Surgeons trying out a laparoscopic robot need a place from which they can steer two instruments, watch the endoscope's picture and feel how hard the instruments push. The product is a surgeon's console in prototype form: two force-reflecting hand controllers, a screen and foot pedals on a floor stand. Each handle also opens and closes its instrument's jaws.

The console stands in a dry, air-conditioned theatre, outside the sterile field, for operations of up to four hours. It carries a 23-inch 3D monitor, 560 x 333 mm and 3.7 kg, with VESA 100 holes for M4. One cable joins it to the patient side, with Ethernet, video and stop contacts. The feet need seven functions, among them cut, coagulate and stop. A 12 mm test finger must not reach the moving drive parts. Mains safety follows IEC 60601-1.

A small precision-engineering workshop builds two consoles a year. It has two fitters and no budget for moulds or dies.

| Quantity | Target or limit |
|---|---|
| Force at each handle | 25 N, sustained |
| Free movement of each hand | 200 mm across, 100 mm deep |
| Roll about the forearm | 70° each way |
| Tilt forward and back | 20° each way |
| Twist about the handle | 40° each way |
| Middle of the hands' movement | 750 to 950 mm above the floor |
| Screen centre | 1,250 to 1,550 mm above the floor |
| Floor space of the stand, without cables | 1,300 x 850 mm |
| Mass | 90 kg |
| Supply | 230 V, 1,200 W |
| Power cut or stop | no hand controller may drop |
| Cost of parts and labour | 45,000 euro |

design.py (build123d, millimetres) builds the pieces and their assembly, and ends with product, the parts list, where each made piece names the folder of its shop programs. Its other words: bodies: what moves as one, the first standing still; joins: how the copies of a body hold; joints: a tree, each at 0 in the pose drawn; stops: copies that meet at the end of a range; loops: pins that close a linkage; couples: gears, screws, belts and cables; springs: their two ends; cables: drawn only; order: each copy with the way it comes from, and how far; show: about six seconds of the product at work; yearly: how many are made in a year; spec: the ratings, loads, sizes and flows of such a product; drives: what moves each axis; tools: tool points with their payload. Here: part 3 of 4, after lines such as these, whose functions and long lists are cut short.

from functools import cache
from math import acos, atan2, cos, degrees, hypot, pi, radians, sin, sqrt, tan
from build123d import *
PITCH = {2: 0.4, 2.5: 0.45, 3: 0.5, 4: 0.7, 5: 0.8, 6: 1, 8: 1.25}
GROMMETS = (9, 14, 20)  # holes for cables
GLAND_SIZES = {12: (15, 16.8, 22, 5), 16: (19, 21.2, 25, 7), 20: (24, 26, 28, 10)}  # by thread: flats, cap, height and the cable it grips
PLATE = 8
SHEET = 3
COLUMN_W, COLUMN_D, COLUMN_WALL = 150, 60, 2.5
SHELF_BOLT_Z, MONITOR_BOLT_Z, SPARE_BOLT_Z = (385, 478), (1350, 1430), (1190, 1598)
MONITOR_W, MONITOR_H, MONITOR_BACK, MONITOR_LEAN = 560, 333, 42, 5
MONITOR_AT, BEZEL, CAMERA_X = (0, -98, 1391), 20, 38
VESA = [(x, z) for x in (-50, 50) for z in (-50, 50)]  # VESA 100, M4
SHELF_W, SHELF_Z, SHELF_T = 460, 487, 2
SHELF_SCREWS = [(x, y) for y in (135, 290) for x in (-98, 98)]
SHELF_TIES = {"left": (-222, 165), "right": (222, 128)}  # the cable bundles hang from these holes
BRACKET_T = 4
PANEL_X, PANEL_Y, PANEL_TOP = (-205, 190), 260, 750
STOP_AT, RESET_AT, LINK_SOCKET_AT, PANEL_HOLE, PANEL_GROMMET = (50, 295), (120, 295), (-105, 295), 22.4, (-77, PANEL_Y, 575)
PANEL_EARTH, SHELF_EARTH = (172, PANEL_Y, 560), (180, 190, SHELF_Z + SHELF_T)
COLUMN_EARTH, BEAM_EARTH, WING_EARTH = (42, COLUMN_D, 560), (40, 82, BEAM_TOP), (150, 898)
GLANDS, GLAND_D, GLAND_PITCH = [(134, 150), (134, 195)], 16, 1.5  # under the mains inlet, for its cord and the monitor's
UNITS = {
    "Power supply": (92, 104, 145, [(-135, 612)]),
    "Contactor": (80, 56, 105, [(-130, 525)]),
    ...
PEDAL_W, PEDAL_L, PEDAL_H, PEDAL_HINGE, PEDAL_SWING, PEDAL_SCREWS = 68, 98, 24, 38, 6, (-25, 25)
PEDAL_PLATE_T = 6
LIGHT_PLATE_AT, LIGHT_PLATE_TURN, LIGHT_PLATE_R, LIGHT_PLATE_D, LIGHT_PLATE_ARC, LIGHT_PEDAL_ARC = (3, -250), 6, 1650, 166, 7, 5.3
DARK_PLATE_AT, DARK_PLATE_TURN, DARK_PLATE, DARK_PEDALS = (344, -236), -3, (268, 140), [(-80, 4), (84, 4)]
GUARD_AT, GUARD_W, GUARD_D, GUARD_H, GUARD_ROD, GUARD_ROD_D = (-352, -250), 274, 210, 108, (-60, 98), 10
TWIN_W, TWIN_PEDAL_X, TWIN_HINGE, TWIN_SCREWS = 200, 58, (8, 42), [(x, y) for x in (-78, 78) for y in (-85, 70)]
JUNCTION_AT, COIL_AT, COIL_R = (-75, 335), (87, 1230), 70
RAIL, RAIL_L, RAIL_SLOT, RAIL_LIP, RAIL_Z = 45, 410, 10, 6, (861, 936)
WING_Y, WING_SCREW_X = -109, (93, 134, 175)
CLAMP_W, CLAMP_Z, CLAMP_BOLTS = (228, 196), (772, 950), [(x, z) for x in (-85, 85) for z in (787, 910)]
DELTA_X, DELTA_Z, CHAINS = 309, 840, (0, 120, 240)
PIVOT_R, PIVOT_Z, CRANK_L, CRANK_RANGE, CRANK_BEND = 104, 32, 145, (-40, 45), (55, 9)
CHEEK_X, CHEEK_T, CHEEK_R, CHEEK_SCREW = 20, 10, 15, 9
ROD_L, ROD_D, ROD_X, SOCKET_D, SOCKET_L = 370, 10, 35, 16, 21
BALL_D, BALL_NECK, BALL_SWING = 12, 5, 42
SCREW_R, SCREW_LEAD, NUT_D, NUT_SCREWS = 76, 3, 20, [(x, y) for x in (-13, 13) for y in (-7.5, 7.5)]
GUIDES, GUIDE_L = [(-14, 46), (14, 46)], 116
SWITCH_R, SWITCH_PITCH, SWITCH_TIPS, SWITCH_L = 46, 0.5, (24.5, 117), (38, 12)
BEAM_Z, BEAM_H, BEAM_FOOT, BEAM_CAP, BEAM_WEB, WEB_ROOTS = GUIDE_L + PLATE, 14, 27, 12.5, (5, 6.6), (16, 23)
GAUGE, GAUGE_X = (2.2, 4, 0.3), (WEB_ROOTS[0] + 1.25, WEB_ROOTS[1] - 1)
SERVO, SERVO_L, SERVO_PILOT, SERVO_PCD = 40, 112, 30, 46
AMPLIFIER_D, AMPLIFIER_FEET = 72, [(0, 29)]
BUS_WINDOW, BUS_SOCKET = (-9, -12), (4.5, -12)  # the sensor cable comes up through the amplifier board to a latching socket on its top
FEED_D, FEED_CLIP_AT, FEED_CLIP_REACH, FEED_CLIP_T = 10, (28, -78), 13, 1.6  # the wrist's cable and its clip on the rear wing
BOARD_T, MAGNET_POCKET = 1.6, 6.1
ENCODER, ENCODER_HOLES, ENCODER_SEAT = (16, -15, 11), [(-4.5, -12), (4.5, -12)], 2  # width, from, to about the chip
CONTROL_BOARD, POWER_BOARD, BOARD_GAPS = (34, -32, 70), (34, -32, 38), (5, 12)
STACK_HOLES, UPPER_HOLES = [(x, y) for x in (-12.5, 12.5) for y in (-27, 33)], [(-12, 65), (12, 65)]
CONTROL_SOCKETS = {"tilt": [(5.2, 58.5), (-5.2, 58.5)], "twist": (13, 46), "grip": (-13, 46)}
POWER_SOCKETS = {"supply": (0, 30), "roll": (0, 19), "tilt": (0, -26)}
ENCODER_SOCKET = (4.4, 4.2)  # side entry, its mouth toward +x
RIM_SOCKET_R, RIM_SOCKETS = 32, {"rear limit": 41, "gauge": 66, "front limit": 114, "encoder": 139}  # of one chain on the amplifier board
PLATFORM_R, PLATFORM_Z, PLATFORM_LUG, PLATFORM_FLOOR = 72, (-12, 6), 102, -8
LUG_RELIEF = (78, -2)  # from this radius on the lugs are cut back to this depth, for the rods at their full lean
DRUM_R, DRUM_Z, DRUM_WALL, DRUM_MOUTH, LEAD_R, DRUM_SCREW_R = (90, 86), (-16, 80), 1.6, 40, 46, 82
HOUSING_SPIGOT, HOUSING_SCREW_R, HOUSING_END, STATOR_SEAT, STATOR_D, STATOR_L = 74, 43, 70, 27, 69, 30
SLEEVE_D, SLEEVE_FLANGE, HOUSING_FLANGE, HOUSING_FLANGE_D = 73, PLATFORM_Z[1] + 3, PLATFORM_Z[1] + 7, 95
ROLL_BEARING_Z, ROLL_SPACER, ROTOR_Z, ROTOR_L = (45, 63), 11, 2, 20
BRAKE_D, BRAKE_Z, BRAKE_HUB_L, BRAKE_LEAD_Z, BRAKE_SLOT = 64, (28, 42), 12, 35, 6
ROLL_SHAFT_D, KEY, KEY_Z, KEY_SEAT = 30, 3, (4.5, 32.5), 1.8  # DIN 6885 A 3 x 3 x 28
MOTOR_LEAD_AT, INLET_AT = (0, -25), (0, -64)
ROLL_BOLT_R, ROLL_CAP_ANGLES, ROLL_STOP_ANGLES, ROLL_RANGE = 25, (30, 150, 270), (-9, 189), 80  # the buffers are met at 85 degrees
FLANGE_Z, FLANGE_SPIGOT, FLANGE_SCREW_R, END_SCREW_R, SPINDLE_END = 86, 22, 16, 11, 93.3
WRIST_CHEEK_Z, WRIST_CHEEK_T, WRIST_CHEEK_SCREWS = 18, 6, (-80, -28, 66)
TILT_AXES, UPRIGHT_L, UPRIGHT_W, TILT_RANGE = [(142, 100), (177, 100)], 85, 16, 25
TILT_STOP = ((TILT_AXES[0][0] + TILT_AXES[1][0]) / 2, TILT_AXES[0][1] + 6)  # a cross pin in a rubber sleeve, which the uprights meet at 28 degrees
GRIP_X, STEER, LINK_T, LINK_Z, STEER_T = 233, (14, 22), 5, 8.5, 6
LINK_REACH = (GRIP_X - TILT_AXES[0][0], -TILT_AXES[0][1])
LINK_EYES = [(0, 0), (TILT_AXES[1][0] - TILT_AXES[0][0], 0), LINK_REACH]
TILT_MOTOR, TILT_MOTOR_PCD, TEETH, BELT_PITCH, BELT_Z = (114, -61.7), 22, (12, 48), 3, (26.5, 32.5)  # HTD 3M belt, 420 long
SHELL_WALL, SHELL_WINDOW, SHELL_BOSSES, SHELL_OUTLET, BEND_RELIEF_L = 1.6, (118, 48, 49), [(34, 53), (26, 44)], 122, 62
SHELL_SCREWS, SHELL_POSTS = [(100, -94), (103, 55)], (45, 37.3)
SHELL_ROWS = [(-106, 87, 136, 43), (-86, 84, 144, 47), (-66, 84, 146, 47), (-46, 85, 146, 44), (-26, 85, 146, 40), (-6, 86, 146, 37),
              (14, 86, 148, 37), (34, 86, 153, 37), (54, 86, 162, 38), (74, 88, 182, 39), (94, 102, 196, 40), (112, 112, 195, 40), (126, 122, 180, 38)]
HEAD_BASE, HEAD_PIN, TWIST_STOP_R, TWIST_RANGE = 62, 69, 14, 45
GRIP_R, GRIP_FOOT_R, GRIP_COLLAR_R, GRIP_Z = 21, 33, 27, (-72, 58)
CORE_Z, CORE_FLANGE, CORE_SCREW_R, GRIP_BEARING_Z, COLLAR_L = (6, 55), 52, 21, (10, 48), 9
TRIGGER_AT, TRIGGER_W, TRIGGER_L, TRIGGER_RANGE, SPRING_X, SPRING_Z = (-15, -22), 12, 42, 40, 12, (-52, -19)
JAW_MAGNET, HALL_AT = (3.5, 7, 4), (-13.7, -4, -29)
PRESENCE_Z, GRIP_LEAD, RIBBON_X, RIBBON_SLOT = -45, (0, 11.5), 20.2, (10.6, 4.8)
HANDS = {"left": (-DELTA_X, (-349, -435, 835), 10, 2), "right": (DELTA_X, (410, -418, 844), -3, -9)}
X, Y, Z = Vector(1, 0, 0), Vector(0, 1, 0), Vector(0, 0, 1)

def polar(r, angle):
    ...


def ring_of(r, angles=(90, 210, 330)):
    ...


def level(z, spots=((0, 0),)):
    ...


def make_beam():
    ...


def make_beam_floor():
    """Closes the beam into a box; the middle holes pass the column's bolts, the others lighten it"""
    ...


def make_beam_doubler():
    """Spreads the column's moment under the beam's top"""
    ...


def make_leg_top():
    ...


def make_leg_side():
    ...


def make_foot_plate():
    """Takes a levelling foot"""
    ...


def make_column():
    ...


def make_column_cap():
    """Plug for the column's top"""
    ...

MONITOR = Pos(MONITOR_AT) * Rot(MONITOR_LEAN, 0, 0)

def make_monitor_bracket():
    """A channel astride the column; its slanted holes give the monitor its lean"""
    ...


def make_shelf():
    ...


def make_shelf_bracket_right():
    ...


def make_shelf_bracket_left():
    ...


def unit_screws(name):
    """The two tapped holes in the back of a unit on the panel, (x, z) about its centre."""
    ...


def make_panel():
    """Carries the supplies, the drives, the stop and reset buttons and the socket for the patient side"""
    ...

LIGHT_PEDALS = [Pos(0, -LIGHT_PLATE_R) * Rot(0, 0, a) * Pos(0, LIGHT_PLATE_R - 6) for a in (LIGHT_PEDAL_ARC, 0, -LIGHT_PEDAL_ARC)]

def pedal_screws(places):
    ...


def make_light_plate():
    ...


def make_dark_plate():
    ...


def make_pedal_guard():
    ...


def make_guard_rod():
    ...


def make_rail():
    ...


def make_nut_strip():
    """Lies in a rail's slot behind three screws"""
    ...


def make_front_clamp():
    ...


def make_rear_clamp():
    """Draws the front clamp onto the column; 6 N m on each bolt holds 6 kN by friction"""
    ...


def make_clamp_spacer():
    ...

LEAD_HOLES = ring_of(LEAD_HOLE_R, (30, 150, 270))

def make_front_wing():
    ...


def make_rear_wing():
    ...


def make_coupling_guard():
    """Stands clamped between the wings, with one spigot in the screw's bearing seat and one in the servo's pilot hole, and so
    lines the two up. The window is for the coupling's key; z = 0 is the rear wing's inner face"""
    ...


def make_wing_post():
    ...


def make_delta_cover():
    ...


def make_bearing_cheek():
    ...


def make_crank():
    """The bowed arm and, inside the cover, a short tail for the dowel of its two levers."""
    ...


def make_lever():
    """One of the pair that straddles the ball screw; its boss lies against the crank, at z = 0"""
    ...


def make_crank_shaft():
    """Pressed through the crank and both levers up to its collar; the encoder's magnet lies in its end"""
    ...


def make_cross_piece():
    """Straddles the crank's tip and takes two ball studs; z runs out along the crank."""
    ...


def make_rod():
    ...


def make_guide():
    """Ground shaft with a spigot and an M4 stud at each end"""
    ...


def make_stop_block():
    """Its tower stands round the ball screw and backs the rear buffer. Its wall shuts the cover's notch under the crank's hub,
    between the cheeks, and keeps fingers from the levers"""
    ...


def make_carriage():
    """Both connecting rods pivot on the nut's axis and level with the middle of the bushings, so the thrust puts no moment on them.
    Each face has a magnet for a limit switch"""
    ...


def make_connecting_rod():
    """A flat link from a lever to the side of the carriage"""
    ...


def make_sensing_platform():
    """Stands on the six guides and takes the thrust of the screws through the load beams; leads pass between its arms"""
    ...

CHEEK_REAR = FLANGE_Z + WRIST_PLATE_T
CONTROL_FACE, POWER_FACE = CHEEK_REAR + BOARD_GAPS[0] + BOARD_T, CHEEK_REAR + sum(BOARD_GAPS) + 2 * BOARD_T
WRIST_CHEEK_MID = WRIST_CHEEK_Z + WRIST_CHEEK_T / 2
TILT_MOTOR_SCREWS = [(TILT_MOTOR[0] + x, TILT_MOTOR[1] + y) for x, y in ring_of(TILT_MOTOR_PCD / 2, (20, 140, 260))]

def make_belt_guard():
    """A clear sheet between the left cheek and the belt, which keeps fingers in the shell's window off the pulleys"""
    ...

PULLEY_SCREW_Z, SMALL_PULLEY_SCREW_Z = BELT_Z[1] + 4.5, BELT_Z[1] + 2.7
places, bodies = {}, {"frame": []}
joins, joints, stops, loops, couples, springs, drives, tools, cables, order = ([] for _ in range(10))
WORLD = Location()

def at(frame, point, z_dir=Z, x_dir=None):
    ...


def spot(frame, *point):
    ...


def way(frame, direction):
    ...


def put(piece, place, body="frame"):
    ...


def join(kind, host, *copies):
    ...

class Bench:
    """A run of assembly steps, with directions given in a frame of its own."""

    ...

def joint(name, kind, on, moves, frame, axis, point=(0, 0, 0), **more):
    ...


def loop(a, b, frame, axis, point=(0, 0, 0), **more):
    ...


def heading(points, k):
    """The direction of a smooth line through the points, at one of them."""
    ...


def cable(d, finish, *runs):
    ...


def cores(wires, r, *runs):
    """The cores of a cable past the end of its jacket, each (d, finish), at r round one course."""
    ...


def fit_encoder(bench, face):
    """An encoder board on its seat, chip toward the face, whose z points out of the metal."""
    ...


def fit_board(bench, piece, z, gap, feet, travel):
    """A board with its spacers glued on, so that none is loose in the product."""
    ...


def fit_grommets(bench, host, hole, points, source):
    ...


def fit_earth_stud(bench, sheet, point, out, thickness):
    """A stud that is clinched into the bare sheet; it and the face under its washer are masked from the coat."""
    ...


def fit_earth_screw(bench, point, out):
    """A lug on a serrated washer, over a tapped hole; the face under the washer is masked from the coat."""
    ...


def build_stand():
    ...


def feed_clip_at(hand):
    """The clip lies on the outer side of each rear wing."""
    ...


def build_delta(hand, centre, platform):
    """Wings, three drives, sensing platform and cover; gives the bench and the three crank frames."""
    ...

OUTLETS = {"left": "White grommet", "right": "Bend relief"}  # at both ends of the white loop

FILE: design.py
def build_grip(hand, frame):
    """Core, bearings, twist encoder, shell and jaw lever; the frame's z runs up the grip."""
    head_body, body, lever_body = f"{hand} head", f"{hand} grip", f"{hand} jaw lever"
    bench = Bench(f"{hand} hand unit", frame, body)
    core = bench.fit("Grip core")
    upper = bench.bearing("688", Pos(0, 0, GRIP_BEARING_Z[1]), head_body, body, -Z, 55)
    bench.fit("Core spacer", Pos(0, 0, GRIP_BEARING_Z[0] + 5), -Z, 50)
    lower = bench.bearing("688", Pos(0, 0, GRIP_BEARING_Z[0]), head_body, body, -Z, 15)
    fixed = bench.within(body=head_body)
    spindle = fixed.fit("Grip spindle", source=-Z, travel=80)
    join("press", core, upper[1], lower[1])
    join("press", spindle, upper[0], lower[0])
    join("glue", spindle, fixed.fit("Encoder magnet", Pos(0, 0, CORE_Z[0] + 0.5), -Z, 10))
    fit_encoder(bench, at(WORLD, (0, 0, CORE_Z[0]), -Z, -X))

    shell = Bench(f"{hand} grip shell", frame, body)
    grip = shell.fit("Grip")
    bolts = ring_of(CORE_SCREW_R, (60, 180, 300))
    join("press", grip, *shell.fit_at("Insert M3", level(CORE_FLANGE, bolts), Z, 15))
    join("glue", grip, shell.fit("Hall sensor", Pos(HALL_AT), Z, 95))
    join("glue", grip, shell.fit("Presence sensor", at(WORLD, (0, 0.2 - GRIP_R, PRESENCE_Z), -Y, X), -Y, 20))
    pivot = at(frame, (TRIGGER_AT[0], 0, TRIGGER_AT[1]), -Y, X)
    lever = Bench(f"{hand} lever", pivot, lever_body)
    trigger = lever.fit("Trigger")
    join("glue", trigger, lever.fit("Jaw magnet", Pos(0, 0, TRIGGER_W / 2 - JAW_MAGNET[2]), Z, 10))
    spring_x = TRIGGER_AT[0] + SPRING_X
    spring = shell.fit("Trigger spring", Pos(spring_x, 0, SPRING_Z[0]), Z, 120)
    shell.take(lever, -X, 45)
    join("press", grip, shell.fit("Grooved pin", at(WORLD, (TRIGGER_AT[0], -10, TRIGGER_AT[1]), Y), Y, 30))
    join("press", grip, *shell.fit_at(OUTLETS[hand], level(GRIP_Z[0], [GRIP_LEAD]), -Z, 12))
    bench.take(shell, -Z, 65)
    join("press", core, bench.fit("Ribbon grommet", Pos(RIBBON_X, 0, CORE_Z[1]), Z, 25))
    bench.screws("Button screw M3x8", level(CORE_Z[1], bolts), Z)

    fixed.fit("Shaft collar", Pos(0, 0, HEAD_BASE - COLLAR_L), Z, 30)
    top = Bench(f"{hand} grip head", at(frame, (0, 0, UPRIGHT_L), -Y, X), head_body)
    head = top.fit("Grip head")
    stop = top.fit("Pin 4x16", at(WORLD, (TWIST_STOP_R, CORE_Z[1] - 1.5 - UPRIGHT_L, 0), Y), -Y, 10)
    bench.take(top, Z, 20)
    join("press", head, stop, fixed.fit("Pin 3x14", at(WORLD, (0, -7, HEAD_PIN), Y), Y, 20))

    joint(f"{hand} twist", "hinge", head_body, body, frame, Z, (0, 0, 30), range=[-TWIST_RANGE, TWIST_RANGE], holds_by="hand")
    joint(f"{hand} jaw", "hinge", body, lever_body, pivot, -Z, range=[0, TRIGGER_RANGE])
    stops.extend({"joint": f"{hand} twist", "at": a, "between": [stop, core]} for a in (-TWIST_RANGE, TWIST_RANGE))
    stops.extend({"joint": f"{hand} jaw", "at": a, "between": [trigger, grip]} for a in (0, TRIGGER_RANGE))
    springs.append({"copy": spring, "from": [body, spot(frame, spring_x, 0, SPRING_Z[0])], "to": [lever_body, spot(frame, spring_x, 0, SPRING_Z[1])]})
    tools.append({"on": grip, "at": spot(frame, 0, 0, 0), "payload_kg": 2.5})  # 25 N of hand force
    return bench, head


def build_tilt_frame(hand, rolled, side, tilt):
    """Plate, cheeks, uprights, stop pin, motor and belt."""
    body, driven, idler, rotor_body = (f"{hand} {part}" for part in ("wrist", "driven upright", "idler upright", "tilt rotor"))
    bench = Bench(f"{hand} tilt frame", side, body)
    inside, outside = WRIST_CHEEK_Z, WRIST_CHEEK_Z + WRIST_CHEEK_T
    left = bench.fit("Wrist cheek", Pos(0, 0, inside))
    rings = [[bench.bearing("F688", Pos(*axis, inside - 1), moving, body, -Z, 10)] for axis, moving in zip(TILT_AXES, (driven, idler))]
    join("press", left, *[pair[0][1] for pair in rings])
    motor, rotor = bench.unit([("Tilt motor", body), ("Tilt motor rotor", rotor_body)], Pos(*TILT_MOTOR, inside), -Z, 25)
    bench.screws("Button screw M3x10", level(outside, TILT_MOTOR_SCREWS), Z)
    shafts, uprights = [], []
    for axis, moving, shaft_piece, piece in zip(TILT_AXES, (driven, idler), ("Drive shaft", "Idler shaft"), ("Driven upright", "Idler upright")):
        on = bench.within(side * Pos(axis) * Rot(0, 0, -tilt), moving)
        shafts.append(on.fit(shaft_piece, source=-Z, travel=40))
        on.fit("Shaft collar", Pos(0, 0, UPRIGHT_W / 2), -Z, 50)
        uprights.append(on.fit(piece, source=-Z, travel=40))
        on.fit("Shaft collar", Pos(0, 0, -UPRIGHT_W / 2 - COLLAR_L), -Z, 25)
        on.screws("Set screw M4x5", [(0, -8.5, 0)], -Y)
        join("glue", shafts[-1], on.fit("Encoder magnet", Pos(0, 0, 0.5 - outside), -Z, 10))
    stop = bench.fit("Pin 5x45", Pos(*TILT_STOP, -22.5), -Z, 15)
    join("press", stop, left, bench.fit("Tilt buffer", Pos(*TILT_STOP, -UPRIGHT_W / 2), -Z, 35))
    right = Bench(f"{hand} right cheek", side, body)
    cheek = right.fit("Wrist cheek", Pos(0, 0, -outside))
    for axis, moving, pair, shaft in zip(TILT_AXES, (driven, idler), rings, shafts):
        pair.append(right.bearing("F688", at(WORLD, (*axis, 1 - inside), -Z), moving, body, Z, 10))
        join("press", cheek, pair[1][1])
        join("press", shaft, pair[0][0], pair[1][0])
        fit_encoder(right, at(WORLD, (*axis, -outside), -Z, -X))
    bench.take(right, -Z, 15)
    on = bench.within(rolled)
    fit_grommets(on, on.fit("Wrist plate", Pos(0, 0, FLANGE_Z), -Z, 15), GROMMETS[2], [(0, LEAD_R, FLANGE_Z)], -Z)
    on.screws("Screw M3x12", level(FLANGE_Z, [(s * WRIST_CHEEK_MID, y) for s in (-1, 1) for y in WRIST_CHEEK_SCREWS]), -Z)
    bench.fit("Belt guard", Pos(0, 0, outside), Z, 25)
    small = bench.within(body=rotor_body).fit("Small pulley", Pos(TILT_MOTOR), Z, 20)
    bench.within(side * Pos(TILT_MOTOR), rotor_body).screws("Set screw M3x5", [(0, 6.5, SMALL_PULLEY_SCREW_Z)], Y)
    on = bench.within(side * Pos(TILT_AXES[0]) * Rot(0, 0, -tilt), driven)
    large = on.fit("Large pulley", travel=20)
    on.screws("Set screw M4x5", [(0, -8.5, PULLEY_SCREW_Z)], -Y)
    belt = put("Belt", side, body)
    bench.steps.append({"put": [belt], "in_place": "wound"})

    joint(f"{hand} tilt", "hinge", body, driven, side, -Z, (*TILT_AXES[0], 0), range=[-TILT_RANGE - tilt, TILT_RANGE - tilt])
    joint(idler, "hinge", body, idler, side, -Z, (*TILT_AXES[1], 0))
    joint(rotor_body, "hinge", body, rotor_body, side, -Z, (*TILT_MOTOR, inside - 10))
    couples.append({"follows": rotor_body, "drive": f"{hand} tilt", "between": [small, large], "belt": belt})
    # 0.128 N m rated (1 A), and 0.29 for a moment (2.2 A), through the 4:1 belt at 90 %. The belt pulls 22 and 51 N, and is good for 54 N
    # steadily with five teeth in mesh. The motor commutates from its own Hall sensors, which the controller compares with the tilt encoders
    drives.append({"joint": f"{hand} tilt", "by": [motor, rotor], "rated": 0.45, "peak": 1.0, "speed": 180})
    return bench, uprights


def build_wrist(hand, platform, roll, tilt):
    carrier, body = f"{hand} platform", f"{hand} wrist"
    rolled = platform * Rot(0, 0, -roll)
    side = at(rolled, (0, 0, 0), -X, Z)

    unit = Bench(f"{hand} roll unit", platform, carrier)
    turning = unit.within(rolled, body)
    housing = unit.fit("Roll housing")
    rear = unit.bearing("6806", Pos(0, 0, ROLL_BEARING_Z[0]), body, carrier, Z, 35)
    unit.fit("Outer spacer", Pos(0, 0, ROLL_BEARING_Z[0] + 7), Z, 30)
    turning.fit("Inner spacer", Pos(0, 0, ROLL_BEARING_Z[0] + 7), Z, 30)
    front = unit.bearing("6806", Pos(0, 0, ROLL_BEARING_Z[1]), body, carrier, Z, 12)
    unit.fit("Roll cap", Pos(0, 0, HOUSING_END), Z, 10)
    unit.screws("Countersunk screw M3x12", level(HOUSING_END + SHEET, ring_of(ROLL_BOLT_R, ROLL_CAP_ANGLES)), Z)
    for place in ring_of(ROLL_BOLT_R, ROLL_STOP_ANGLES):
        join("press", unit.fit("Pin 4x16", Pos(*place, HOUSING_END - 9.5), Z, 15), housing, unit.fit("Roll buffer", Pos(*place, HOUSING_END + SHEET), Z, 10))
    shaft = turning.fit("Roll shaft", travel=65)
    join("press", shaft, rear[0], front[0], turning.fit("Pin 4x8", Pos(0, ROLL_BOLT_R, HOUSING_END + 3.5), Z, 12))
    turning.fit("Inner spacer", Pos(0, 0, ROLL_BEARING_Z[0] - ROLL_SPACER), -Z, 45)
    key = put("Roll key", rolled, body)
    unit.steps.append({"put": [key], "path": [way(rolled, Y * -KEY), way(rolled, Z * -40)]})
    unit.step([put("Roll brake", platform * Pos(0, 0, BRAKE_Z[1]), carrier), put("Roll brake hub", rolled * Pos(0, 0, ROTOR_Z + ROTOR_L), body)], -Z, 50)
    unit.fit_at("Screw M3x16", level(BRAKE_Z[0] + 4, ring_of(ROLL_BOLT_R)), -Z, 55)
    rotor = turning.fit("Roll rotor", Pos(0, 0, ROTOR_Z), -Z, 30)
    turning.fit("Rotor plate", Pos(0, 0, ROTOR_Z - SHEET), -Z, 15)
    turning.screws("Screw M3x10", level(ROTOR_Z - SHEET, ring_of(END_SCREW_R)), -Z)
    join("press", housing, rear[1], front[1])
    join("press", shaft, key)
    cartridge = Bench(f"{hand} stator cartridge", platform, carrier)
    join("glue", cartridge.fit("Stator sleeve"), stator := cartridge.fit("Roll stator", Pos(0, 0, STATOR_SEAT - STATOR_L), Z, 35))

    bench = Bench(f"{hand} wrist unit", platform, carrier)
    fit_grommets(bench, bench.fit("Platform"), GROMMETS[1], level(PLATFORM_Z[0], [MOTOR_LEAD_AT]), -Z)
    bench.fit_at("Feed cable gland", level(PLATFORM_Z[0], [INLET_AT]), -Z, 12)
    bench.fit_at("Feed gland nut", level(PLATFORM_FLOOR, [INLET_AT]), Z, 12)
    spindle = bench.fit("Magnet spindle", travel=20)
    bench.screws("Screw M4x12", level(PLATFORM_Z[0]), -Z)
    join("glue", spindle, bench.fit("Encoder magnet", Pos(0, 0, SPINDLE_END - 2.5), Z, 10))
    bench.take(cartridge, Z, 100)
    bench.take(unit, Z, 100)
    bench.screws("Screw M4x16", level(HOUSING_FLANGE, ring_of(HOUSING_SCREW_R)), Z)
    cover = Bench(f"{hand} drum", platform, carrier)
    drum = cover.fit("Drum")
    join("press", drum, *cover.fit_at("Insert M3", level(PLATFORM_Z[1], ring_of(DRUM_SCREW_R)), -Z, 10))
    bench.take(cover, Z, 115)
    bench.screws("Screw M3x12", level(LUG_RELIEF[1], ring_of(DRUM_SCREW_R)), -Z)

    frame, uprights = build_tilt_frame(hand, rolled, side, tilt)
    bench = bench.within(rolled, body)
    bench.take(frame, Z, 20)
    bench.screws("Screw M4x12", level(CHEEK_REAR, ring_of(FLANGE_SCREW_R)), Z)
    fit_board(bench, "Control board", CHEEK_REAR, BOARD_GAPS[0], STACK_HOLES + UPPER_HOLES, 90)
    bench.screws("Screw M3x12", level(CONTROL_FACE, UPPER_HOLES), Z)
    fit_board(bench, "Power board", CONTROL_FACE, BOARD_GAPS[1], STACK_HOLES, 90)
    bench.screws("Screw M3x25", level(POWER_FACE, STACK_HOLES), Z)
    bench = bench.within(side)
    for s, piece in ((1, "Shell left"), (-1, "Shell right")):
        shell = bench.fit(piece, source=Z * s, travel=55)
        bench.screws("Button screw M3x10", level(s * (WRIST_CHEEK_Z + WRIST_CHEEK_T + 5), SHELL_SCREWS), Z * s)
    join("glue", shell, *bench.fit_at(OUTLETS[hand], [(SHELL_OUTLET, SHELL_ROWS[0][0], 0)], -Y, 12))

    # The double parallelogram
    links, steering, head_body = f"{hand} curved links", f"{hand} steering link", f"{hand} head"
    top = side * Pos(TILT_AXES[0]) * Pos(polar(UPRIGHT_L, 90 - tilt))
    horn, grip = top * Pos(Vector(STEER).rotate(Axis.Z, -tilt)), at(side * Pos(GRIP_X, 0) * Rot(0, 0, -tilt), (0, 0, 0), Y, X)
    link = Bench(f"{hand} steering", horn, steering)
    join("press", link.fit("Steering link"), *link.fit_all("Bush 4x6", [Pos(*p, -STEER_T / 2) for p in ((0, 0), LINK_REACH)], Z, 10))
    bench.take(link, Y, 25)
    hand_unit, head = build_grip(hand, grip)
    bench.take(hand_unit, -Y, 20)
    for host, moving, point in ((uprights[0], f"{hand} driven upright", (0, 0)), (head, head_body, LINK_REACH)):
        join("press", host, bench.within(link.frame, moving).fit("Pin 4x16", Pos(*point, -UPRIGHT_W / 2), Z, 22))
    for s in (1, -1):
        link = Bench(f"{hand} link {s:+}", top, links if s > 0 else f"{hand} second link")
        plate = link.fit("Curved link", Pos(0, 0, s * (LINK_Z + LINK_T / 2)))
        join("press", plate, *link.fit_at("Pivot bush", level(s * (LINK_Z + LINK_T), LINK_EYES), Z * s, 10))
        bench.take(link, Z * s, 4)
        for eye, moving in zip(LINK_EYES, (f"{hand} driven upright", f"{hand} idler upright", head_body)):
            bench.within(top, moving).fit_at("Shoulder screw", level(s * UPRIGHT_W / 2, [eye]), Z * s, 16)
        joint(link.body, "hinge", f"{hand} driven upright", link.body, top, -Z, (0, 0, s * (LINK_Z + LINK_T / 2)))
        loop(link.body, f"{hand} idler upright", top, Z, (*LINK_EYES[1], s * (LINK_Z + LINK_T / 2)))
    joint(head_body, "hinge", links, head_body, top, -Z, (*LINK_REACH, LINK_Z + LINK_T / 2))
    joint(steering, "hinge", f"{hand} driven upright", steering, horn, -Z)
    loop(steering, head_body, horn, Z, (*LINK_REACH, 0))
    joint(f"{hand} roll", "hinge", carrier, body, platform, -Z, (0, 0, ROLL_BEARING_Z[1]), range=[-ROLL_RANGE - roll, ROLL_RANGE - roll])
    # 1.25 N m rated (1.8 A) and 1.9 for a moment (2.75 A). The wrist's weight asks 0.7 at most; without power the brake holds 1.3
    drives.append({"joint": f"{hand} roll", "by": [stator, rotor], "rated": 1.25, "peak": 1.9, "speed": 180, "brake": True})
    return bench, (rolled, side, top, grip)


# A socket turns all round its stud and leans 42 degrees off square to it; the buffers stop the delta at 38 to 41.2.
# Tilt and lean below are about the rod, and so are each in part a turn round the stud
BALL_RANGE = {"tilt": [-90, 90], "lean": [-90, 90], "turn": [-30, 30]}


def build_rod(name, hand, crank_body, ends):
    """A tube with a ball joint at each end; ends are frames at the balls, their z pointing away from the cross-pieces."""
    a, b = (end.position for end in ends)
    out = Vector(way(ends[0], Z))
    frames = [at(WORLD, p, q - p, out - (q - p) * (out.dot(q - p) / ROD_L ** 2)) for p, q in ((a, b), (b, a))]
    bench = Bench(f"{name} with ends", frames[0], name)
    bench.fit("Rod", Pos(0, 0, SOCKET_L + 3))
    for frame, end, holder in zip(frames, ends, (crank_body, f"{hand} platform")):
        ball = Bench(f"{name} end at {holder}", frame, name)
        ball.step([put("Ball socket", frame, name), put("Ball stud", end, holder), put("Ball boot", end, holder)], Z, 0)
        ball.fit("Thin nut M6", Pos(0, 0, SOCKET_L), Z, 18)
        bench.within(frame).take(ball, -Z, 30)
    joint(name, "ball", crank_body, name, frames[0], Z, range=BALL_RANGE)
    return bench, frames[1]


def build_controller(hand):
    x, centre_of_platform, roll, tilt = HANDS[hand]
    centre, platform = (Pos(p) * Rot(90, 0, 0) for p in ((x, WING_Y, DELTA_Z), centre_of_platform))
    bench, arms = build_delta(hand, centre, platform)
    wrist, frames = build_wrist(hand, platform, roll, tilt)
    for k, (arm, a) in enumerate(zip(arms, CHAINS)):
        on = bench.within(arm)
        for s in (-1, 1):
            name = f"{hand} {k + 1} rod {'ab'[s > 0]}"
            ends = [at(arm, (s * ROD_X, CRANK_L, 0), X * s), at(platform * Rot(0, 0, a), (s * ROD_X, PLATFORM_R, 0), X * s)]
            rod, far = build_rod(name, hand, f"{hand} {k + 1} crank", ends)
            on.take(rod, X * s, 9, further=Y * 35)
            if k == 0 and s < 0:
                joint(f"{hand} platform", "ball", name, f"{hand} platform", far, Z, range=BALL_RANGE)
                on.take(wrist, X, 9)
            else:
                loop(name, f"{hand} platform", far, Z, type="ball")
    return bench, (centre, platform, *frames)


def build_crossbar():
    bench, frames = Bench("crossbar"), {}
    rail_y, rear = WING_Y + PLATE + RAIL / 2, WING_Y + 2 * PLATE + RAIL
    controller, frames["left"] = build_controller("left")
    bench.take(controller)
    for z in RAIL_Z:
        rail = Bench(f"rail at {z}", Pos(0, rail_y, z))
        rail.fit("Rail", Rot(0, 90, 0))
        for s in (-1, 1):
            rail.fit_all("Nut strip", [at(WORLD, (s * WING_SCREW_X[1], out * (RAIL / 2 - RAIL_LIP), 0), Y * -out, X) for out in (-1, 1)], X * s, 130)
        bench.take(rail, X, 140)
    for s in (-1, 1):
        if s > 0:
            controller, frames["right"] = build_controller("right")
            bench.take(controller, X, 140)
        bench.screws("Button screw M6x20", [(s * x, WING_Y, z) for x in WING_SCREW_X for z in RAIL_Z], -Y)
        bench.screws("Button screw M6x20", [(s * x, rear, z) for x in WING_SCREW_X[1:] for z in RAIL_Z], Y)
        fit_earth_screw(bench, (s * WING_EARTH[0], rear, WING_EARTH[1]), Y)
    inner = [(s * WING_SCREW_X[0], z) for s in (-1, 1) for z in RAIL_Z]
    bench.fit_at("Clamp spacer", [(x, rear, z) for x, z in inner], Y)
    clamp = bench.fit("Front clamp", Rot(90, 0, 0), Y)
    bench.screws("Screw M6x70", [(x, 0, z) for x, z in inner], Y)
    return bench, clamp, frames


def build_electronics(bench):
    for s, piece in ((-1, "Shelf bracket left"), (1, "Shelf bracket right")):
        bench.fit(piece, source=X * s)
        bench.screws("Screw M8x16", [(s * (COLUMN_W / 2 + BRACKET_T), COLUMN_D / 2, z) for z in SHELF_BOLT_Z], X * s)
    shelf = bench.fit("Shelf", travel=30)
    bench.screws("Screw M4x6", level(SHELF_Z + SHELF_T, SHELF_SCREWS[:2]), Z)
    fit_earth_stud(bench, shelf, SHELF_EARTH, Z, SHELF_T)
    bench.fit_at("Cable gland", level(SHELF_Z, GLANDS), -Z, 12)
    bench.fit_at("Gland nut", level(SHELF_Z + SHELF_T, GLANDS), Z, 12)
    rack = Bench("electronics")
    panel = rack.fit("Panel")
    fit_earth_stud(rack, panel, PANEL_EARTH, -Y, SHEET)
    fit_grommets(rack, panel, GROMMETS[1], [PANEL_GROMMET], -Y)
    for name, (*_, spots) in UNITS.items():
        rack.fit_all(name, [Pos(x, PANEL_Y, z) for x, z in spots], -Y)
        rack.screws("Screw M4x10", [(x, PANEL_Y + SHEET, z + dz) for x, z in spots for _, dz in unit_screws(name)], Y)
    for name, place in (("Stop", STOP_AT), ("Reset", RESET_AT)):
        rack.fit(f"{name} button", Pos(*place, PANEL_TOP))
        rack.fit(f"{name} contacts", Pos(*place, PANEL_TOP), -Z, 25)
    rack.fit("Link socket", Pos(*LINK_SOCKET_AT, PANEL_TOP))
    rack.fit_at("Socket nut", level(PANEL_TOP - SHEET, [LINK_SOCKET_AT]), -Z, 30)
    bench.take(rack, Z, 20)
    bench.screws("Screw M4x10", level(SHELF_Z + SHELF_T + SHEET, SHELF_SCREWS[2:]), Z)


def build_display(bench):
    display = Bench("display", MONITOR)
    monitor, _ = display.step([put("Monitor", MONITOR), put("Screen", MONITOR * at(WORLD, (0, 5, 0), -Y, X))], Z, 0)
    display.fit("Monitor bracket", source=Y)
    display.screws("Screw M4x10", [(x, MONITOR_BACK + SHEET, z) for x, z in VESA], Y)
    join("clamp", monitor, display.fit("Camera", Pos(CAMERA_X, 0, MONITOR_H / 2)))
    bench.take(display, -Y, 100)
    for s in (-1, 1):
        bench.screws("Screw M8x16", [(s * (COLUMN_W / 2 + SHEET), COLUMN_D / 2, z) for z in MONITOR_BOLT_Z], X * s)


def pedal_joint(name, frame, treadle, base):
    joint(name, "hinge", "frame", name, frame, X, range=[0, PEDAL_SWING], holds_by=[treadle, base])
    stops.extend({"joint": name, "at": a, "between": [treadle, base]} for a in (0, PEDAL_SWING))


PEDALS = [*[("Treadle", "Pedal base")] * 3, ("Plain treadle", "Pedal base"), ("Stop treadle", "Stop pedal base")]


def build_pedals(bench):
    """Gives the frames of the five black pedals and of the twin switch."""
    frames = []
    for piece, frame, pedals in (("Light plate", Pos(LIGHT_PLATE_AT) * Rot(0, 0, LIGHT_PLATE_TURN), LIGHT_PEDALS),
                                 ("Dark plate", Pos(DARK_PLATE_AT) * Rot(0, 0, DARK_PLATE_TURN), [Pos(p) for p in DARK_PEDALS])):
        group = Bench(piece.lower(), frame)
        group.fit(piece)
        for place in pedals:
            frames.append(frame * place * Pos(0, 0, PEDAL_PLATE_T))
            name, pivot = f"pedal {len(frames)}", frames[-1] * Pos(0, PEDAL_HINGE, PEDAL_H - 8)
            treadle, base = PEDALS[len(frames) - 1]
            pedal_joint(name, pivot, *group.step([put(treadle, pivot, name), put(base, frames[-1])], Z, 20))
        group.screws("Countersunk screw M3x12", pedal_screws(pedals), -Z)
        bench.take(group, Z, 40)
    group = Bench("twin switch", Pos(GUARD_AT))
    group.fit("Pedal guard")
    twin = group.frame * Pos(0, 0, SHEET)
    base, treadles = put("Twin base", twin), []
    for s, piece, name in ((-1, "Yellow treadle", "cut pedal"), (1, "Blue treadle", "coagulation pedal")):
        pivot = twin * Pos(s * TWIN_PEDAL_X, *TWIN_HINGE)
        treadles.append(put(piece, pivot, name))
        pedal_joint(name, pivot, treadles[-1], base)
    group.step([base, *treadles], Z, 110)
    group.screws("Countersunk screw M3x8", level(0, TWIN_SCREWS), -Z)
    group.fit("Guard rod", at(WORLD, (SHEET - GUARD_W / 2, *GUARD_ROD), X), Z, 20)
    for s in (-1, 1):
        group.screws("Button screw M4x10", [(s * GUARD_W / 2, *GUARD_ROD)], X * s)
    bench.take(group, Z, 40)
    bench.fit("Junction box", Pos(JUNCTION_AT))
    return frames, twin


console = Bench("console", steps=order)
stand, column = build_stand()
console.take(stand)
build_electronics(console)
crossbar, front_clamp, hand_frames = build_crossbar()
console.take(crossbar, -Y, 200)
join("clamp", column, front_clamp, console.fit("Rear clamp", Pos(0, COLUMN_D + PLATE, 0) * Rot(90, 0, 0), Y))
console.screws("Screw M8x80", [(x, COLUMN_D + PLATE, z) for x, z in CLAMP_BOLTS], Y)
build_display(console)
pedal_frames, twin_frame = build_pedals(console)


# ======================================================================== Wiring
#
# 230 V 6 A    cord -> gland -> inlet (switch, two fuses, filter) -> both supplies, and through a second gland the monitor.
#              All mains terminals lie under hoods. Earth -> panel, shelf, column, base and both rear wings, each by a lug
# 24 V 42 A    power supply (100 A peak) -> contactor (63 A) -> fuse block, by 10 mm2; from there one pair of 2.5 mm2 to each
#              servo drive (5.5 A, 12.3 A peak), one of 1 mm2 to each wrist (3.1 A, 5.3 A peak), and one to the brake chopper,
#              which takes what the motors give back. All drives together draw 39 A at their rating and 85 A at their peak
# 24 V 4 A     logic supply -> protector, with a current-limiting way each for the controller (2 A), the drives' logic (1 A), the
#              safety relay with the contactor (1 A), each amplifier board and each wrist's logic (0.5 A); 2.6 A in all. The boards
#              have a 0.5 A fuse at their inlet, and each chain's limit switches one of 50 mA that resets itself. So a short
#              takes down its own branch only, and every encoder and sensor stays alive after a stop
# 5 V, 3.3 V   5 V is made on each power board, 3.3 V on each control and amplifier board, for encoders, sensors and gauge bridges
# Stop inputs  in series in both channels of the safety relay: the surgeon's stop pedal (the padded one at the right), the
#              assistant's button on the panel, the patient side's contacts and the controller's watchdog. The watchdog opens if
#              the control loop stalls for 10 ms, and on a limit switch, a drive's fault, too much force or speed, or a lost sensor
# Stop outputs two safety contacts -> contactor: all drives lose power, and the six crank brakes and both roll brakes fall in;
#              the light tilt linkage settles on its buffer. Two enable the patient side's arms, and two lie in series with the
#              controller's cut and coagulation outputs. The signal contact -> controller, which ends its commands
# Reset        the relay stays open until the blue button on the panel is pressed and let go. The contactor's mirror contacts lie
#              in the button's loop, so a welded pole bars the reset
# Each servo   motor, brake and encoder -> its drive by a 7 mm hybrid cable; controller -> drives by a bus from one to the next
# Each chain   four gauges as one bridge, crank encoder (3.3 V SPI, 0.2 m) and both limit switches (24 V) -> a plug each on the
#              amplifier board -> latching plug -> controller by a 5 mm CAN cable, which a gland grips in the rear wing
# Each wrist   one 10 mm cable (drive 24 V, logic 24 V and CAN, from the fuse block's terminals), clipped to the rear wing. Its jacket
#              ends in a gland on the platform, and its six cores run on through the roll loop -> power board -> roll motor, roll
#              brake (an output of its own) and tilt motor with its Hall sensors; tilt encoders, twist encoder (white loop), jaw
#              and hand sensors (ribbon) -> control board, which carries the roll encoder. The encoders' 3.3 V leads end in
#              JST SH plugs and the 5 V ribbon in a JST GH, so neither fits the other's socket. Leads are threaded through their
#              grommets and glands before the plugs go on
# Pedals       the other six -> junction box -> controller; monitor and camera -> controller
# Patient side link socket: Ethernet for the arms and the endoscope's video -> controller; its stop contacts, the arms' enable
#              and the generator's cut and coagulation lines -> safety relay

RUBBER, GREY, PALE, EARTH = "black rubber", "#8c8c8c plastic", "#e8e8e4 plastic", "#7aa52a plastic"
BUNDLES = {
    "left": [(-300, 30, 600), (-311, 45, 430), (-370, 95, 281), (-412, 165, 139), (-384, 240, 26), (-283, 254, 18), (-196, 258, 36), (-204, 264, 141),
             (-178, 275, 215), (-225, 280, 320), (-272, 215, 440), (-267, 165, 497), (-262, 120, 545), (-190, 84, 575)],
    "right": [(391, 30, 615), (444, 35, 496), (470, 60, 322), (568, 120, 190), (645, 215, 110), (600, 320, 24), (450, 335, 18), (358, 325, 62),
              (309, 250, 224), (280, 150, 432), (262, 119, 494), (245, 92, 545), (170, 82, 575)],
}
FEED_CORES = [(2, "red plastic"), (1.3, GREY), (1.3, PALE), (2, RUBBER), (1.3, GREY), (1.3, PALE)]  # 2 x 1 and 4 x 0.25 mm2, finely stranded
BUS_CORES = [(1.1, finish) for finish in ("red plastic", GREY, RUBBER, PALE)]
TIES = {"left": (2, 3, 7, 9, 11), "right": (1, 2, 3, 8, 9, 10)}


def terminal(name, copy=0, dx=0):
    """A point on a unit's terminal block."""
    _, h, d, spots = UNITS[name]
    return spots[copy][0] + dx, PANEL_Y - d - 5, spots[copy][1] - h / 2 + 7


def arriving(point, y=None):
    return [*([(point[0], y, point[2] + 4)] if y else []), (*point, Y)]


def strand(points, k):
    """The path of one of five cables that are tied together along the points."""
    path = []
    for i, p in enumerate(points):
        along = heading(points, i)
        across = along.cross(Y).normalized()
        u, v = polar(7.5, 72 * k)
        path.append((*(Vector(p) + across * u + along.cross(across) * v), along))
    return path


def rim_socket(name, aside=0):
    """The last two points of a lead that plugs into the amplifier board, or of one wire beside the plug's middle."""
    outward, z = Vector(polar(1, RIM_SOCKETS[name])), BEAM_Z + 5 + BOARD_T + 1.5
    return [(*(outward * r + Z.cross(outward) * aside + Z * z), -outward) for r in (AMPLIFIER_D / 2 + 2, RIM_SOCKET_R)]


def encoder_plug(face):
    """Where a lead leaves the encoder board that stands on the face."""
    return [(*spot(face, ENCODER_SOCKET[0], ENCODER_SOCKET[1], ENCODER_SEAT + BOARD_T + 1.5), Vector(way(face, X)))]


def wire_delta(hand, centre):
    bundle, socket_z = BUNDLES[hand], -2 * PLATE - RAIL + 14 - SERVO_L
    tails = [[(0, -30, -226), (0, -140, -186)], [(-30, -50, -212), (-46, -140, -170)], [(30, -50, -212), (50, -140, -170)]]
    for k, a in enumerate(CHAINS):
        chain = centre * Rot(0, 0, a)
        drive = terminal("Servo drive", k + 3 * (hand == "right"))
        cable(7, RUBBER, ("frame", chain, [(0, SCREW_R - SERVO / 2 - 10, socket_z, -Y), (0, 20, socket_z - 26, -Z)]), ("frame", centre, tails[k]),
              ("frame", WORLD, strand(bundle, k) + [(bundle[-1][0] / 2, 86 + 6 * k, 596)] + arriving(drive, 116)))
        encoder = encoder_plug(at(WORLD, (-CHEEK_X - CHEEK_T, PIVOT_R, PIVOT_Z), -X, -Y))
        cable(3, RUBBER, ("frame", chain, [*encoder, (-38, 74, 42), (-46, 44, 72), (-43, 37, 116), *rim_socket("encoder")]))
        cable(3, RUBBER, ("frame", chain, [(0, SWITCH_R, SWITCH_TIPS[0] - SWITCH_L[0], -Z), (26, 38, -32), (*LEAD_HOLES[0], -PLATE - 2, Z), (*LEAD_HOLES[0], 4, Z),
                                           (42, 35, 116), *rim_socket("rear limit")]))
        for wire in (-1, 0, 1):  # the short switch has three loose wires, which bend under the cover
            cable(1, RUBBER, ("frame", chain, [(0, SWITCH_R + wire, SWITCH_TIPS[1] + SWITCH_L[1], Z), (-6, 50 + wire, 138), (-17 - wire, 47 + wire, 137), *rim_socket("front limit", wire)]))
        for pair, x in enumerate(sorted(s * x for s in (-1, 1) for x in GAUGE_X)):
            over = [(1.2 * x, 61, BEAM_Z + 8), *[(0, 54 + pair, BEAM_Z + 8)] * (x < 0), (16 + pair, 45, BEAM_Z + 9)]
            cable(0.8, "red plastic", ("frame", chain, [(x, SCREW_R - 1, BEAM_Z + BEAM_WEB[1] + 0.6, -Y), *over, *rim_socket("gauge", 1.5 - pair)]))
    port = terminal("Controller", dx=-60 if hand == "left" else 60)
    cores(BUS_CORES, 0.9, ("frame", centre, [(*BUS_WINDOW, BEAM_Z, Z), (*BUS_WINDOW, BEAM_Z + 2.5, Z), (BUS_SOCKET[0] - 7, BUS_SOCKET[1], BEAM_Z + 9, X), (*BUS_SOCKET, BEAM_Z + 8.7, X)]))
    cable(5, RUBBER, ("frame", centre, [(*BUS_WINDOW, BEAM_Z, -Z), (*BUS_WINDOW, GUIDE_L - 5, -Z), (0, 0, 5, -Z), (0, 0, -170, -Z), (10, -60, -200), (16, -150, -160)]), ("frame", WORLD, strand(bundle, 3) + arriving(port)))

def wire_wrist(hand, centre, platform, rolled, side, top, grip):
    carrier, body, links, handle = (f"{hand} {part}" for part in ("platform", "wrist", "curved links", "grip"))
    hanging = {"left": [(-410, -330, 771), (-462, -312, 761), (-494, -276, 725), (-469, -203, 620), (-395, -140, 592), (-385, -65, 620)],
               "right": [(409, -332, 755), (372, -265, 610), (338, -175, 600), (298, -85, 625)]}[hand]
    supply = terminal("Fuse block", dx=-38 if hand == "left" else 38)
    (ix, iy), inlet, cap = INLET_AT, PLATFORM_Z[0] + 8, PLATFORM_Z[0] - GLAND_SIZES[20][2]
    clip = centre * Pos(feed_clip_at(hand)) * Pos(0, -FEED_CLIP_REACH, -2 * PLATE - RAIL - FEED_CLIP_T - FEED_D / 2)
    clipped = [(-58, -51, 0, Y), (-7, 0, 0, X), (7, 0, 0, X), (60, -48, -20)]
    crossing = [(-205, 92, 610)] if hand == "left" else [(170, 78, 575), (-20, 84, 660)]
    cable(FEED_D, RUBBER, (carrier, platform, [(ix, iy, inlet, -Z), (ix, iy, cap, -Z)]), ("frame", WORLD, hanging), ("frame", clip, clipped),
          ("frame", WORLD, strand(BUNDLES[hand], 4)[:-1] + crossing + arriving(supply, 120)))

    def roll_loop(start, r, slot, socket, dx=0):
        """Round the housing at r, through the drum's slot and the control board, and back onto the power board."""
        (x, y), (px, py) = slot, POWER_SOCKETS[socket]
        bend, top = (y - py) / 2, POWER_FACE + 16
        return ((carrier, platform, [*start, (r, -10, 40), (0.74 * r, 38, 54)]),
                (body, rolled, [(x, y, DRUM_Z[1] - 3, Z), (x, y - 2, CONTROL_FACE, Z), (x, y, top, Z), ((x + px + dx) / 2, y - bend, top + bend, -Y), (px + dx, py, top, -Z), (px + dx, py, POWER_FACE, -Z)]))

    stator = [(*MOTOR_LEAD_AT, STATOR_SEAT - STATOR_L, -Z), (*MOTOR_LEAD_AT, PLATFORM_Z[0], -Z), (16, -36, -30), (27, -52, -10, Z), (34, -52, 24)]
    brake = [(0, -BRAKE_D / 2, BRAKE_LEAD_Z, -Y), (0, -38, BRAKE_LEAD_Z, -Y), (28, -50, 34)]
    cores(FEED_CORES, 1.8, *roll_loop([(ix, iy, inlet, Z), (-30, -52, 26)], -60, (-3, LEAD_R + 4.5), "supply"))
    cable(4, RUBBER, *roll_loop(stator, 60, (2.2, LEAD_R + 5), "roll", -3))
    cable(2.5, RUBBER, *roll_loop(brake, 56, (5.2, LEAD_R + 2), "roll", 4.5))
    tilt_y = POWER_SOCKETS["tilt"][1]
    for d, z in ((2.6, 3), (2.2, -3)):  # the tilt motor's phases and its Hall sensors
        cable(d, RUBBER, (body, side, [(TILT_MOTOR[0] + 19, TILT_MOTOR[1] + 10, z, X + Y), (140, -37, z, Y), (POWER_FACE + 18, tilt_y, z, -X), (POWER_FACE, tilt_y, z, -X)]))
    for axis, (across, up), over in zip(TILT_AXES, CONTROL_SOCKETS["tilt"], ([(123, 97, -30), (124, 80, -30), (123, 68, -22)], [(159, 96, -30), (152, 79, -30), (134, 69, -22)])):
        encoder = encoder_plug(at(WORLD, (*axis, -WRIST_CHEEK_Z - WRIST_CHEEK_T), -Z, -X))
        cable(3, RUBBER, (body, side, [*encoder, *over, (CONTROL_FACE + 12, up, -across, -X), (CONTROL_FACE, up, -across, -X)]))
    outlet, (across, up) = [(SHELL_OUTLET, SHELL_ROWS[0][0] + rise, 0, -Y) for rise in (PLATE, -BEND_RELIEF_L)], CONTROL_SOCKETS["twist"]
    *plug, out = encoder_plug(at(WORLD, (0, 0, CORE_Z[0]), -Z, -X))[0]
    cable(4.5, PALE, (body, side, [(CONTROL_FACE, up, -across, X), (118, up - 4, -14), (128, 16, -14), (126, -40, -14), (122, -79, -14), *outlet, (164, -200, 0)]),
          (handle, grip, [(*GRIP_LEAD, GRIP_Z[0] - (BEND_RELIEF_L if hand == "right" else 30), Z), (*GRIP_LEAD, -14, Z), (-7, 9.5, -5.5), (-11.5, 6, -1.5), (*plug, -out)]))
    jaw = [(14, -4, -16), (9, -7.8, -30.5), (-6, -7.8, -31.3), (HALL_AT[0] + 1.5, HALL_AT[1], HALL_AT[2] + 0.7)]
    presence, (across, up) = [[(14.5, y, -16), (13, y, -38), (x, 0, PRESENCE_Z), (x - 5, -GRIP_R + 12.2, PRESENCE_Z)] for x, y in ((5, 0), (6, 2.5))], CONTROL_SOCKETS["grip"]
    for k, end in enumerate((jaw, *presence)):
        z = 2.5 * (k - 1)
        cable(2.4, "#c9c9cc plastic", (body, side, [(CONTROL_FACE, up + z, -across, X), (110, 60, z + 12), (118, 100, z + 10), (121, 128, z + 10)]),
              (links, top, [(-22, -4, z + 13), (-6, 15, z + 13), (44, 14, z + 13), (98, -22, z + 13), (126, -72, z + 12)]),
              (handle, grip, [(RIBBON_X + 10, z - 3, 78), (RIBBON_X, z, CORE_Z[1] + 1, -Z), (RIBBON_X, z, 46, -Z), (16.6, z, 32, -Z), (16.6, z, 4, -Z), *end]))


def tie_bundles():
    """White nylon ties round the hanging bundles; the last one hangs its bundle on the shelf and relieves the terminals."""
    for hand, points in BUNDLES.items():
        for k in TIES[hand]:
            turn = [(*polar(12.5, a), 0, Vector(polar(1, a + 90))) for a in range(0, 361, 90)]
            cable(2, PALE, ("frame", at(WORLD, points[k], heading(points, k)), turn))
        hole, bundle = Vector(*SHELF_TIES[hand], SHELF_Z), Vector(points[TIES[hand][-1]])
        cable(2, PALE, ("frame", WORLD, [(*hole, Z), (*(hole + Z * 5), Z), tuple(bundle + (hole - bundle).normalized() * 12.5)]))


def wire_panel():
    def link(d, finish, a, b, y):
        cable(d, finish, ("frame", WORLD, [(*a, -Y), ((a[0] + b[0]) / 2, y, (a[2] + b[2]) / 2 + 6), (*b, Y)]))

    link(7, PALE, terminal("Mains inlet", dx=-8), terminal("Power supply", dx=30), 80)
    link(5, PALE, terminal("Mains inlet", dx=0), terminal("Logic supply", dx=-4), 84)
    link(12, "red plastic", terminal("Power supply", dx=-20), terminal("Contactor", dx=-10), 80)
    cable(12, "red plastic", ("frame", WORLD, [(*terminal("Contactor", dx=-28), -Y), (-196, 112, 530), (-198, 120, 662), *arriving(terminal("Fuse block", dx=-26), 150)]))
    for k in range(6):
        cable(6, "red plastic", ("frame", WORLD, [(*terminal("Fuse block", dx=28 - 7 * k), -Y), (-84, 146 - 7 * k, 688, X), *arriving(terminal("Servo drive", k, -5), 128)]))
    cable(6, "red plastic", ("frame", WORLD, [(*terminal("Fuse block", dx=-15), -Y), (-125, 96, 676), *arriving(terminal("Brake chopper"), 110)]))
    cable(4, GREY, ("frame", WORLD, [(*terminal("Logic supply", dx=4), -Y), (143, 105, 612, X), (158, 120, 611, Y), *arriving(terminal("Logic protector", dx=-2))]))
    link(6, GREY, terminal("Logic protector", dx=-10), terminal("Controller", dx=40), 92)
    link(4, GREY, terminal("Logic protector", dx=8), terminal("Safety relay", dx=-10), 100)
    link(6, GREY, terminal("Safety relay", dx=-16), terminal("Controller", dx=70), 96)
    link(5, GREY, terminal("Safety relay", dx=-5), terminal("Contactor", dx=18), 76)
    link(4, GREY, terminal("Controller", dx=20), terminal("Servo drive", 5, 5), 110)
    cable(4, GREY, ("frame", WORLD, [(*terminal("Fuse block", dx=33), -Y), (-78, 140, 676), (-70, 112, 590), *arriving(terminal("Controller", dx=-70), 118)]))
    for k in range(5):
        link(4, GREY, terminal("Servo drive", k, 6), terminal("Servo drive", k + 1, 2), 138)
    for button, z, dx in ((STOP_AT, 664, 6.5), (RESET_AT, 671, 11)):
        cable(4, GREY, ("frame", WORLD, [(*button, PANEL_TOP - 50, -Z), (button[0] + 40, 298, z, X), (205, 262, z), (200, 135, z, -Y), (178, 112, z, -X), *arriving(terminal("Safety relay", dx=dx))]))
    x, y, z = PANEL_GROMMET
    for d, dz, over, end in ((5, -3, [(x, 135, 560)], terminal("Controller", dx=-45)), (6, 2.6, [(x, 130, 600, -Y), (40, 84, 640)], terminal("Safety relay", dx=1))):
        cable(d, GREY, ("frame", WORLD, [(LINK_SOCKET_AT[0] - 2 * dz, LINK_SOCKET_AT[1], PANEL_TOP - 28, -Z), (x - 6, 300, 620), (x, y + 12, z + dz, -Y), (x, y - 12, z + dz, -Y), *over, *arriving(end, 110)]))
    coil = [(*(Vector(*COIL_AT, 5 + a / 36) + Vector(polar(COIL_R, a))), Vector(polar(1, a + 90))) for a in range(0, 1081, 90)]
    cable(10, RUBBER, ("frame", WORLD, [(*LINK_SOCKET_AT, PANEL_TOP + 6, Z), (-90, 340, PANEL_TOP + 50), (-30, 385, 640), (20, 400, 200), (40, 520, 6), (130, 900, 5), *coil]))
    cable(7, RUBBER, ("frame", WORLD, [*through_gland(*GLANDS[0]), (132, 165, 300), (150, 220, 90), (190, 330, 6), (260, 420, 4)]))


def through_gland(x, y):
    """From the underside of the mains inlet down through a gland in the shelf."""
    _, h, _, ((_, z),) = UNITS["Mains inlet"]
    return [(x, y, z - h / 2, -Z), (x, y, SHELF_Z - 35, -Z)]


def wire_earth():
    def lug(point, out, along=11):
        return Vector(point) - X * along + out * 1.3

    rear = WING_Y + 2 * PLATE + RAIL
    cable(3, EARTH, ("frame", WORLD, [(*terminal("Mains inlet", dx=13), -Y), (160, 100, 520), (166, 130, 545), (*lug(PANEL_EARTH, -Y), Y)]))
    cable(3, EARTH, ("frame", WORLD, [(*lug(PANEL_EARTH, -Y, 8), -Y), (172, 215, 540), (*lug(SHELF_EARTH, Z), -Z)]))
    cable(3, EARTH, ("frame", WORLD, [(*lug(PANEL_EARTH, -Y, 9), -Y), (170, 130, 575), (100, 92, 572), (*lug(COLUMN_EARTH, Y), -Y)]))
    cable(3, EARTH, ("frame", WORLD, [(*lug(COLUMN_EARTH, Y), -Z), (30, 66, 400), (30, 70, 130), (*lug(BEAM_EARTH, Z), -Z)]))
    for s in (-1, 1):
        cable(3, EARTH, ("frame", WORLD, [(*lug(COLUMN_EARTH, Y), Z), (s * 25, 74, 700), (s * 70, 88, 846), (s * 124, 50, 880), (*lug((s * WING_EARTH[0], rear, WING_EARTH[1]), Y), -Y)]))


def wire_display():
    low = -MONITOR_H / 2 + 50
    cable(5, RUBBER, ("frame", WORLD, [*through_gland(*GLANDS[1]), (60, 195, 400), (-130, 195, 410), (-250, 195, 480), (-285, 185, 600), (-330, 150, 760), (-335, 75, 960), (-277, -10, 1105)]),
          ("frame", MONITOR, [(-218, 30, low - 60), (-200, 26, low - 20, Z)]))
    for d, dx in ((6, 0), (3.5, 10)):
        cable(d, GREY, ("frame", MONITOR, [(dx - 45, 34, low - 2, -Z), (dx - 52, 34, low - 55)]),
              ("frame", WORLD, [(dx - 119, -25, 1106), (dx - 194, 30, 960), (dx - 170, 88, 780), (dx - 70, 96, 640), *arriving(terminal("Controller", dx=dx - 30), 110)]))
    cable(3, RUBBER, ("frame", MONITOR, [(CAMERA_X, 21, MONITOR_H / 2, Y)]),
          ("frame", WORLD, [(84, -20, 1500), (92, 66, 1250), (100, 76, 1059), (108, 88, 946), (92, 92, 700), *arriving(terminal("Controller", dx=30), 110)]))


def wire_pedals():
    jx, jy = JUNCTION_AT
    over_beam = {0: [(-20, -128, 8), (110, -82, 26), (182, -45, 80), (222, 105, 80), (170, 250, 30)], 1: [(345, -142, 14), (346, -95, 50), (342, -35, 80), (326, 105, 80), (220, 290, 12)]}
    for k, frame in enumerate(pedal_frames):
        path = [(x + 6 * (k % 3), y, z) for x, y, z in over_beam[k > 2]][k == 2:]
        lead = (Vector(path[0]) - frame.position).X
        end = [(jx + 40, jy - 30 + 12 * k, 16, -X)]
        if PEDALS[k][0] == "Stop treadle":
            path, end = path[:-1], [(250, 150, 90), (205, 110, 260), (190, 88, 480), (176, 90, 640), *arriving(terminal("Safety relay", dx=16))]
        cable(5, RUBBER, ("frame", frame, [(0, PEDAL_HINGE + 8, 5, Y), (18 if lead > 0 else -18, PEDAL_HINGE + 36, 5)]), ("frame", WORLD, path + end))
    cable(6, RUBBER, ("frame", twin_frame, [(0, 135, 30, Y)]),
          ("frame", WORLD, [(-330, -70, 62), (-290, -20, 80), (-190, 22, 76), (-125, -30, 78), (-70, -85, 24), (20, -100, 14), (110, -70, 44), (165, -40, 82), (200, 105, 82), (150, 230, 30), (jx + 40, jy + 30, 16, -X)]))
    cable(4, RUBBER, ("frame", WORLD, [(jx, jy - 45, 16, -Y), (0, 220, 60), (100, 130, 260), (104, 86, 470), (70, 100, 520), *arriving(terminal("Controller", dx=50))]))


for hand, (centre, *wrist_frames) in hand_frames.items():
    wire_delta(hand, centre)
    wire_wrist(hand, centre, *wrist_frames)
tie_bundles()
wire_panel()
wire_earth()
wire_display()
wire_pedals()


# ======================================================================== Product

ALUMINIUM, SHEET_ALUMINIUM, PROFILE = "aluminium 6061-T6", "aluminium 5052-H32", "aluminium 6063-T6"
STEEL, SHAFT_STEEL = "mild steel S235", "hardened shaft steel"
BLACK, BRIGHT, WHITE, BOARD = "black paint", "aluminium", "#f0f0ec plastic", "#12703a plastic"
SERVO_NAME = "brushless servo motor 40 mm, 24 V 100 W 0.32 Nm 5.5 A, with encoder and brake"
SCREW_NAME = f"ball screw 8 x {SCREW_LEAD} with flanged nut"
BALL_NAME = f"angle ball joint {BALL_D} mm with a {BALL_NECK} mm neck, wide-swing type ({BALL_SWING} degrees each way), M6 stud of class 10.9, M6 shank, with boot"
ROLL_MOTOR_NAME = "frameless brushless motor 69 x 30, 24 V 1.25 Nm 1.8 A, rotor bore 30 with keyway"
ROLL_BRAKE_NAME = "spring-applied hollow-shaft brake 64 x 14, bore 30 with keyway, 24 V 0.3 A 1.3 Nm"
TILT_MOTOR_NAME = "flat brushless motor 43 mm, 24 V 0.128 Nm 1 A, with Hall sensors and an 8-pole plug"
MONITOR_NAME = "23 inch 3D monitor 230 V 35 W, VESA 100"
STOP_NAME = "emergency stop switch 22 mm, two channels, 24 V 6 A"
RESET_NAME = "lit reset push button 22 mm, flush, one closing contact, 24 V 6 A"
PEDAL_NAME = "foot switch 24 V with return spring"
STOP_PEDAL_NAME = "foot stop switch 24 V, two positively opening channels, with return spring"
TWIN_NAME = "double foot switch 24 V with return springs"
SCREW_STANDARDS = {"Screw": "ISO4762", "Button screw": "ISO7380", "Cover screw": "ISO7380", "Countersunk screw": "ISO10642", "Set screw": "ISO4026"}


def made(folder, material, finish):
    return {"folder": folder, "material": material, "finish": finish}


def bought(name, finish, material, grams, threads=None):
    return {"bought": name, "finish": finish, "material": material, "grams": grams, **({"threads": threads} if threads else {})}


def thread(male, d, start, end, pitch=None):
    return {"male": male, "d": d, "pitch": pitch or PITCH[d], "from": start, "to": end}


def panel_unit(name, sold_as, finish, grams):
    return bought(sold_as, finish, "steel", grams, [thread(False, 4, (x, 0, z), (x, -9, z)) for x, z in unit_screws(name)])


def standard_parts():
    """Screws, pins and bearings."""
    parts = {}
    for piece in places:
        kind, _, size = piece.rpartition(" ")
        if kind in SCREW_STANDARDS:
            parts[piece] = {"bought": f"{SCREW_STANDARDS[kind]} {size}", "finish": "blackened steel" if kind == "Cover screw" else "stainless steel"}
        elif kind == "Pin":
            parts[piece] = {"bought": f"hardened and ground dowel pin ISO 8734, {size} m6", "finish": "steel", "material": "hardened steel"}
        elif kind in ("Inner ring", "Outer ring"):
            special = {"706": "angular contact ball bearing 706, 6 x 17 x 6", "F688": "flanged ball bearing F688, 8 x 16 x 5", "6806": "ball bearing 6806, 30 x 42 x 7"}
            parts[piece] = {"bought": special.get(size, f"BEARING {size}"), "finish": "steel", "material": "steel"}
    return parts


def placed(piece, shape):
    return [place * shape for place in places[piece]]


if __name__ == "__main__":
    assembly = Compound(children=[
        *placed("Beam", make_beam()),  # Beam
        *placed("Beam floor", make_beam_floor()),  # Beam floor
        *placed("Beam doubler", make_beam_doubler()),  # Beam doubler
        *placed("Leg top", make_leg_top()),  # Leg top
        *placed("Leg side", make_leg_side()),  # Leg side
        *placed("Foot plate", make_foot_plate()),  # Foot plate
        *placed("Column", make_column()),  # Column
        *placed("Column cap", make_column_cap()),  # Column cap
        *placed("Monitor bracket", make_monitor_bracket()),  # Monitor bracket
        *placed("Shelf", make_shelf()),  # Shelf
        *placed("Shelf bracket left", make_shelf_bracket_left()),  # Shelf bracket left
        *placed("Shelf bracket right", make_shelf_bracket_right()),  # Shelf bracket right
        *placed("Panel", make_panel()),  # Panel
        *placed("Light plate", make_light_plate()),  # Light plate
        *placed("Dark plate", make_dark_plate()),  # Dark plate
        *placed("Pedal guard", make_pedal_guard()),  # Pedal guard
        *placed("Guard rod", make_guard_rod()),  # Guard rod
        *placed("Rail", make_rail()),  # Rail
        *placed("Nut strip", make_nut_strip()),  # Nut strip
        *placed("Front clamp", make_front_clamp()),  # Front clamp
        *placed("Rear clamp", make_rear_clamp()),  # Rear clamp
        *placed("Clamp spacer", make_clamp_spacer()),  # Clamp spacer
        *placed("Front wing", make_front_wing()),  # Front wing
        *placed("Rear wing", make_rear_wing()),  # Rear wing
        *placed("Coupling guard", make_coupling_guard()),  # Coupling guard
        *placed("Wing post", make_wing_post()),  # Wing post
        *placed("Delta cover", make_delta_cover()),  # Delta cover
        *placed("Bearing cheek", make_bearing_cheek()),  # Bearing cheek
        *placed("Crank", make_crank()),  # Crank
        *placed("Lever", make_lever()),  # Lever
        *placed("Crank shaft", make_crank_shaft()),  # Crank shaft
        *placed("Cross piece", make_cross_piece()),  # Cross piece
        *placed("Rod", make_rod()),  # Rod
        *placed("Stop block", make_stop_block()),  # Stop block
        *placed("Belt guard", make_belt_guard()),  # Belt guard
        *placed("Guide", make_guide()),  # Guide
        *placed("Carriage", make_carriage()),  # Carriage
        *placed("Connecting rod", make_connecting_rod()),  # Connecting rod
        *placed("Sensing platform", make_sensing_platform()),  # Sensing platform
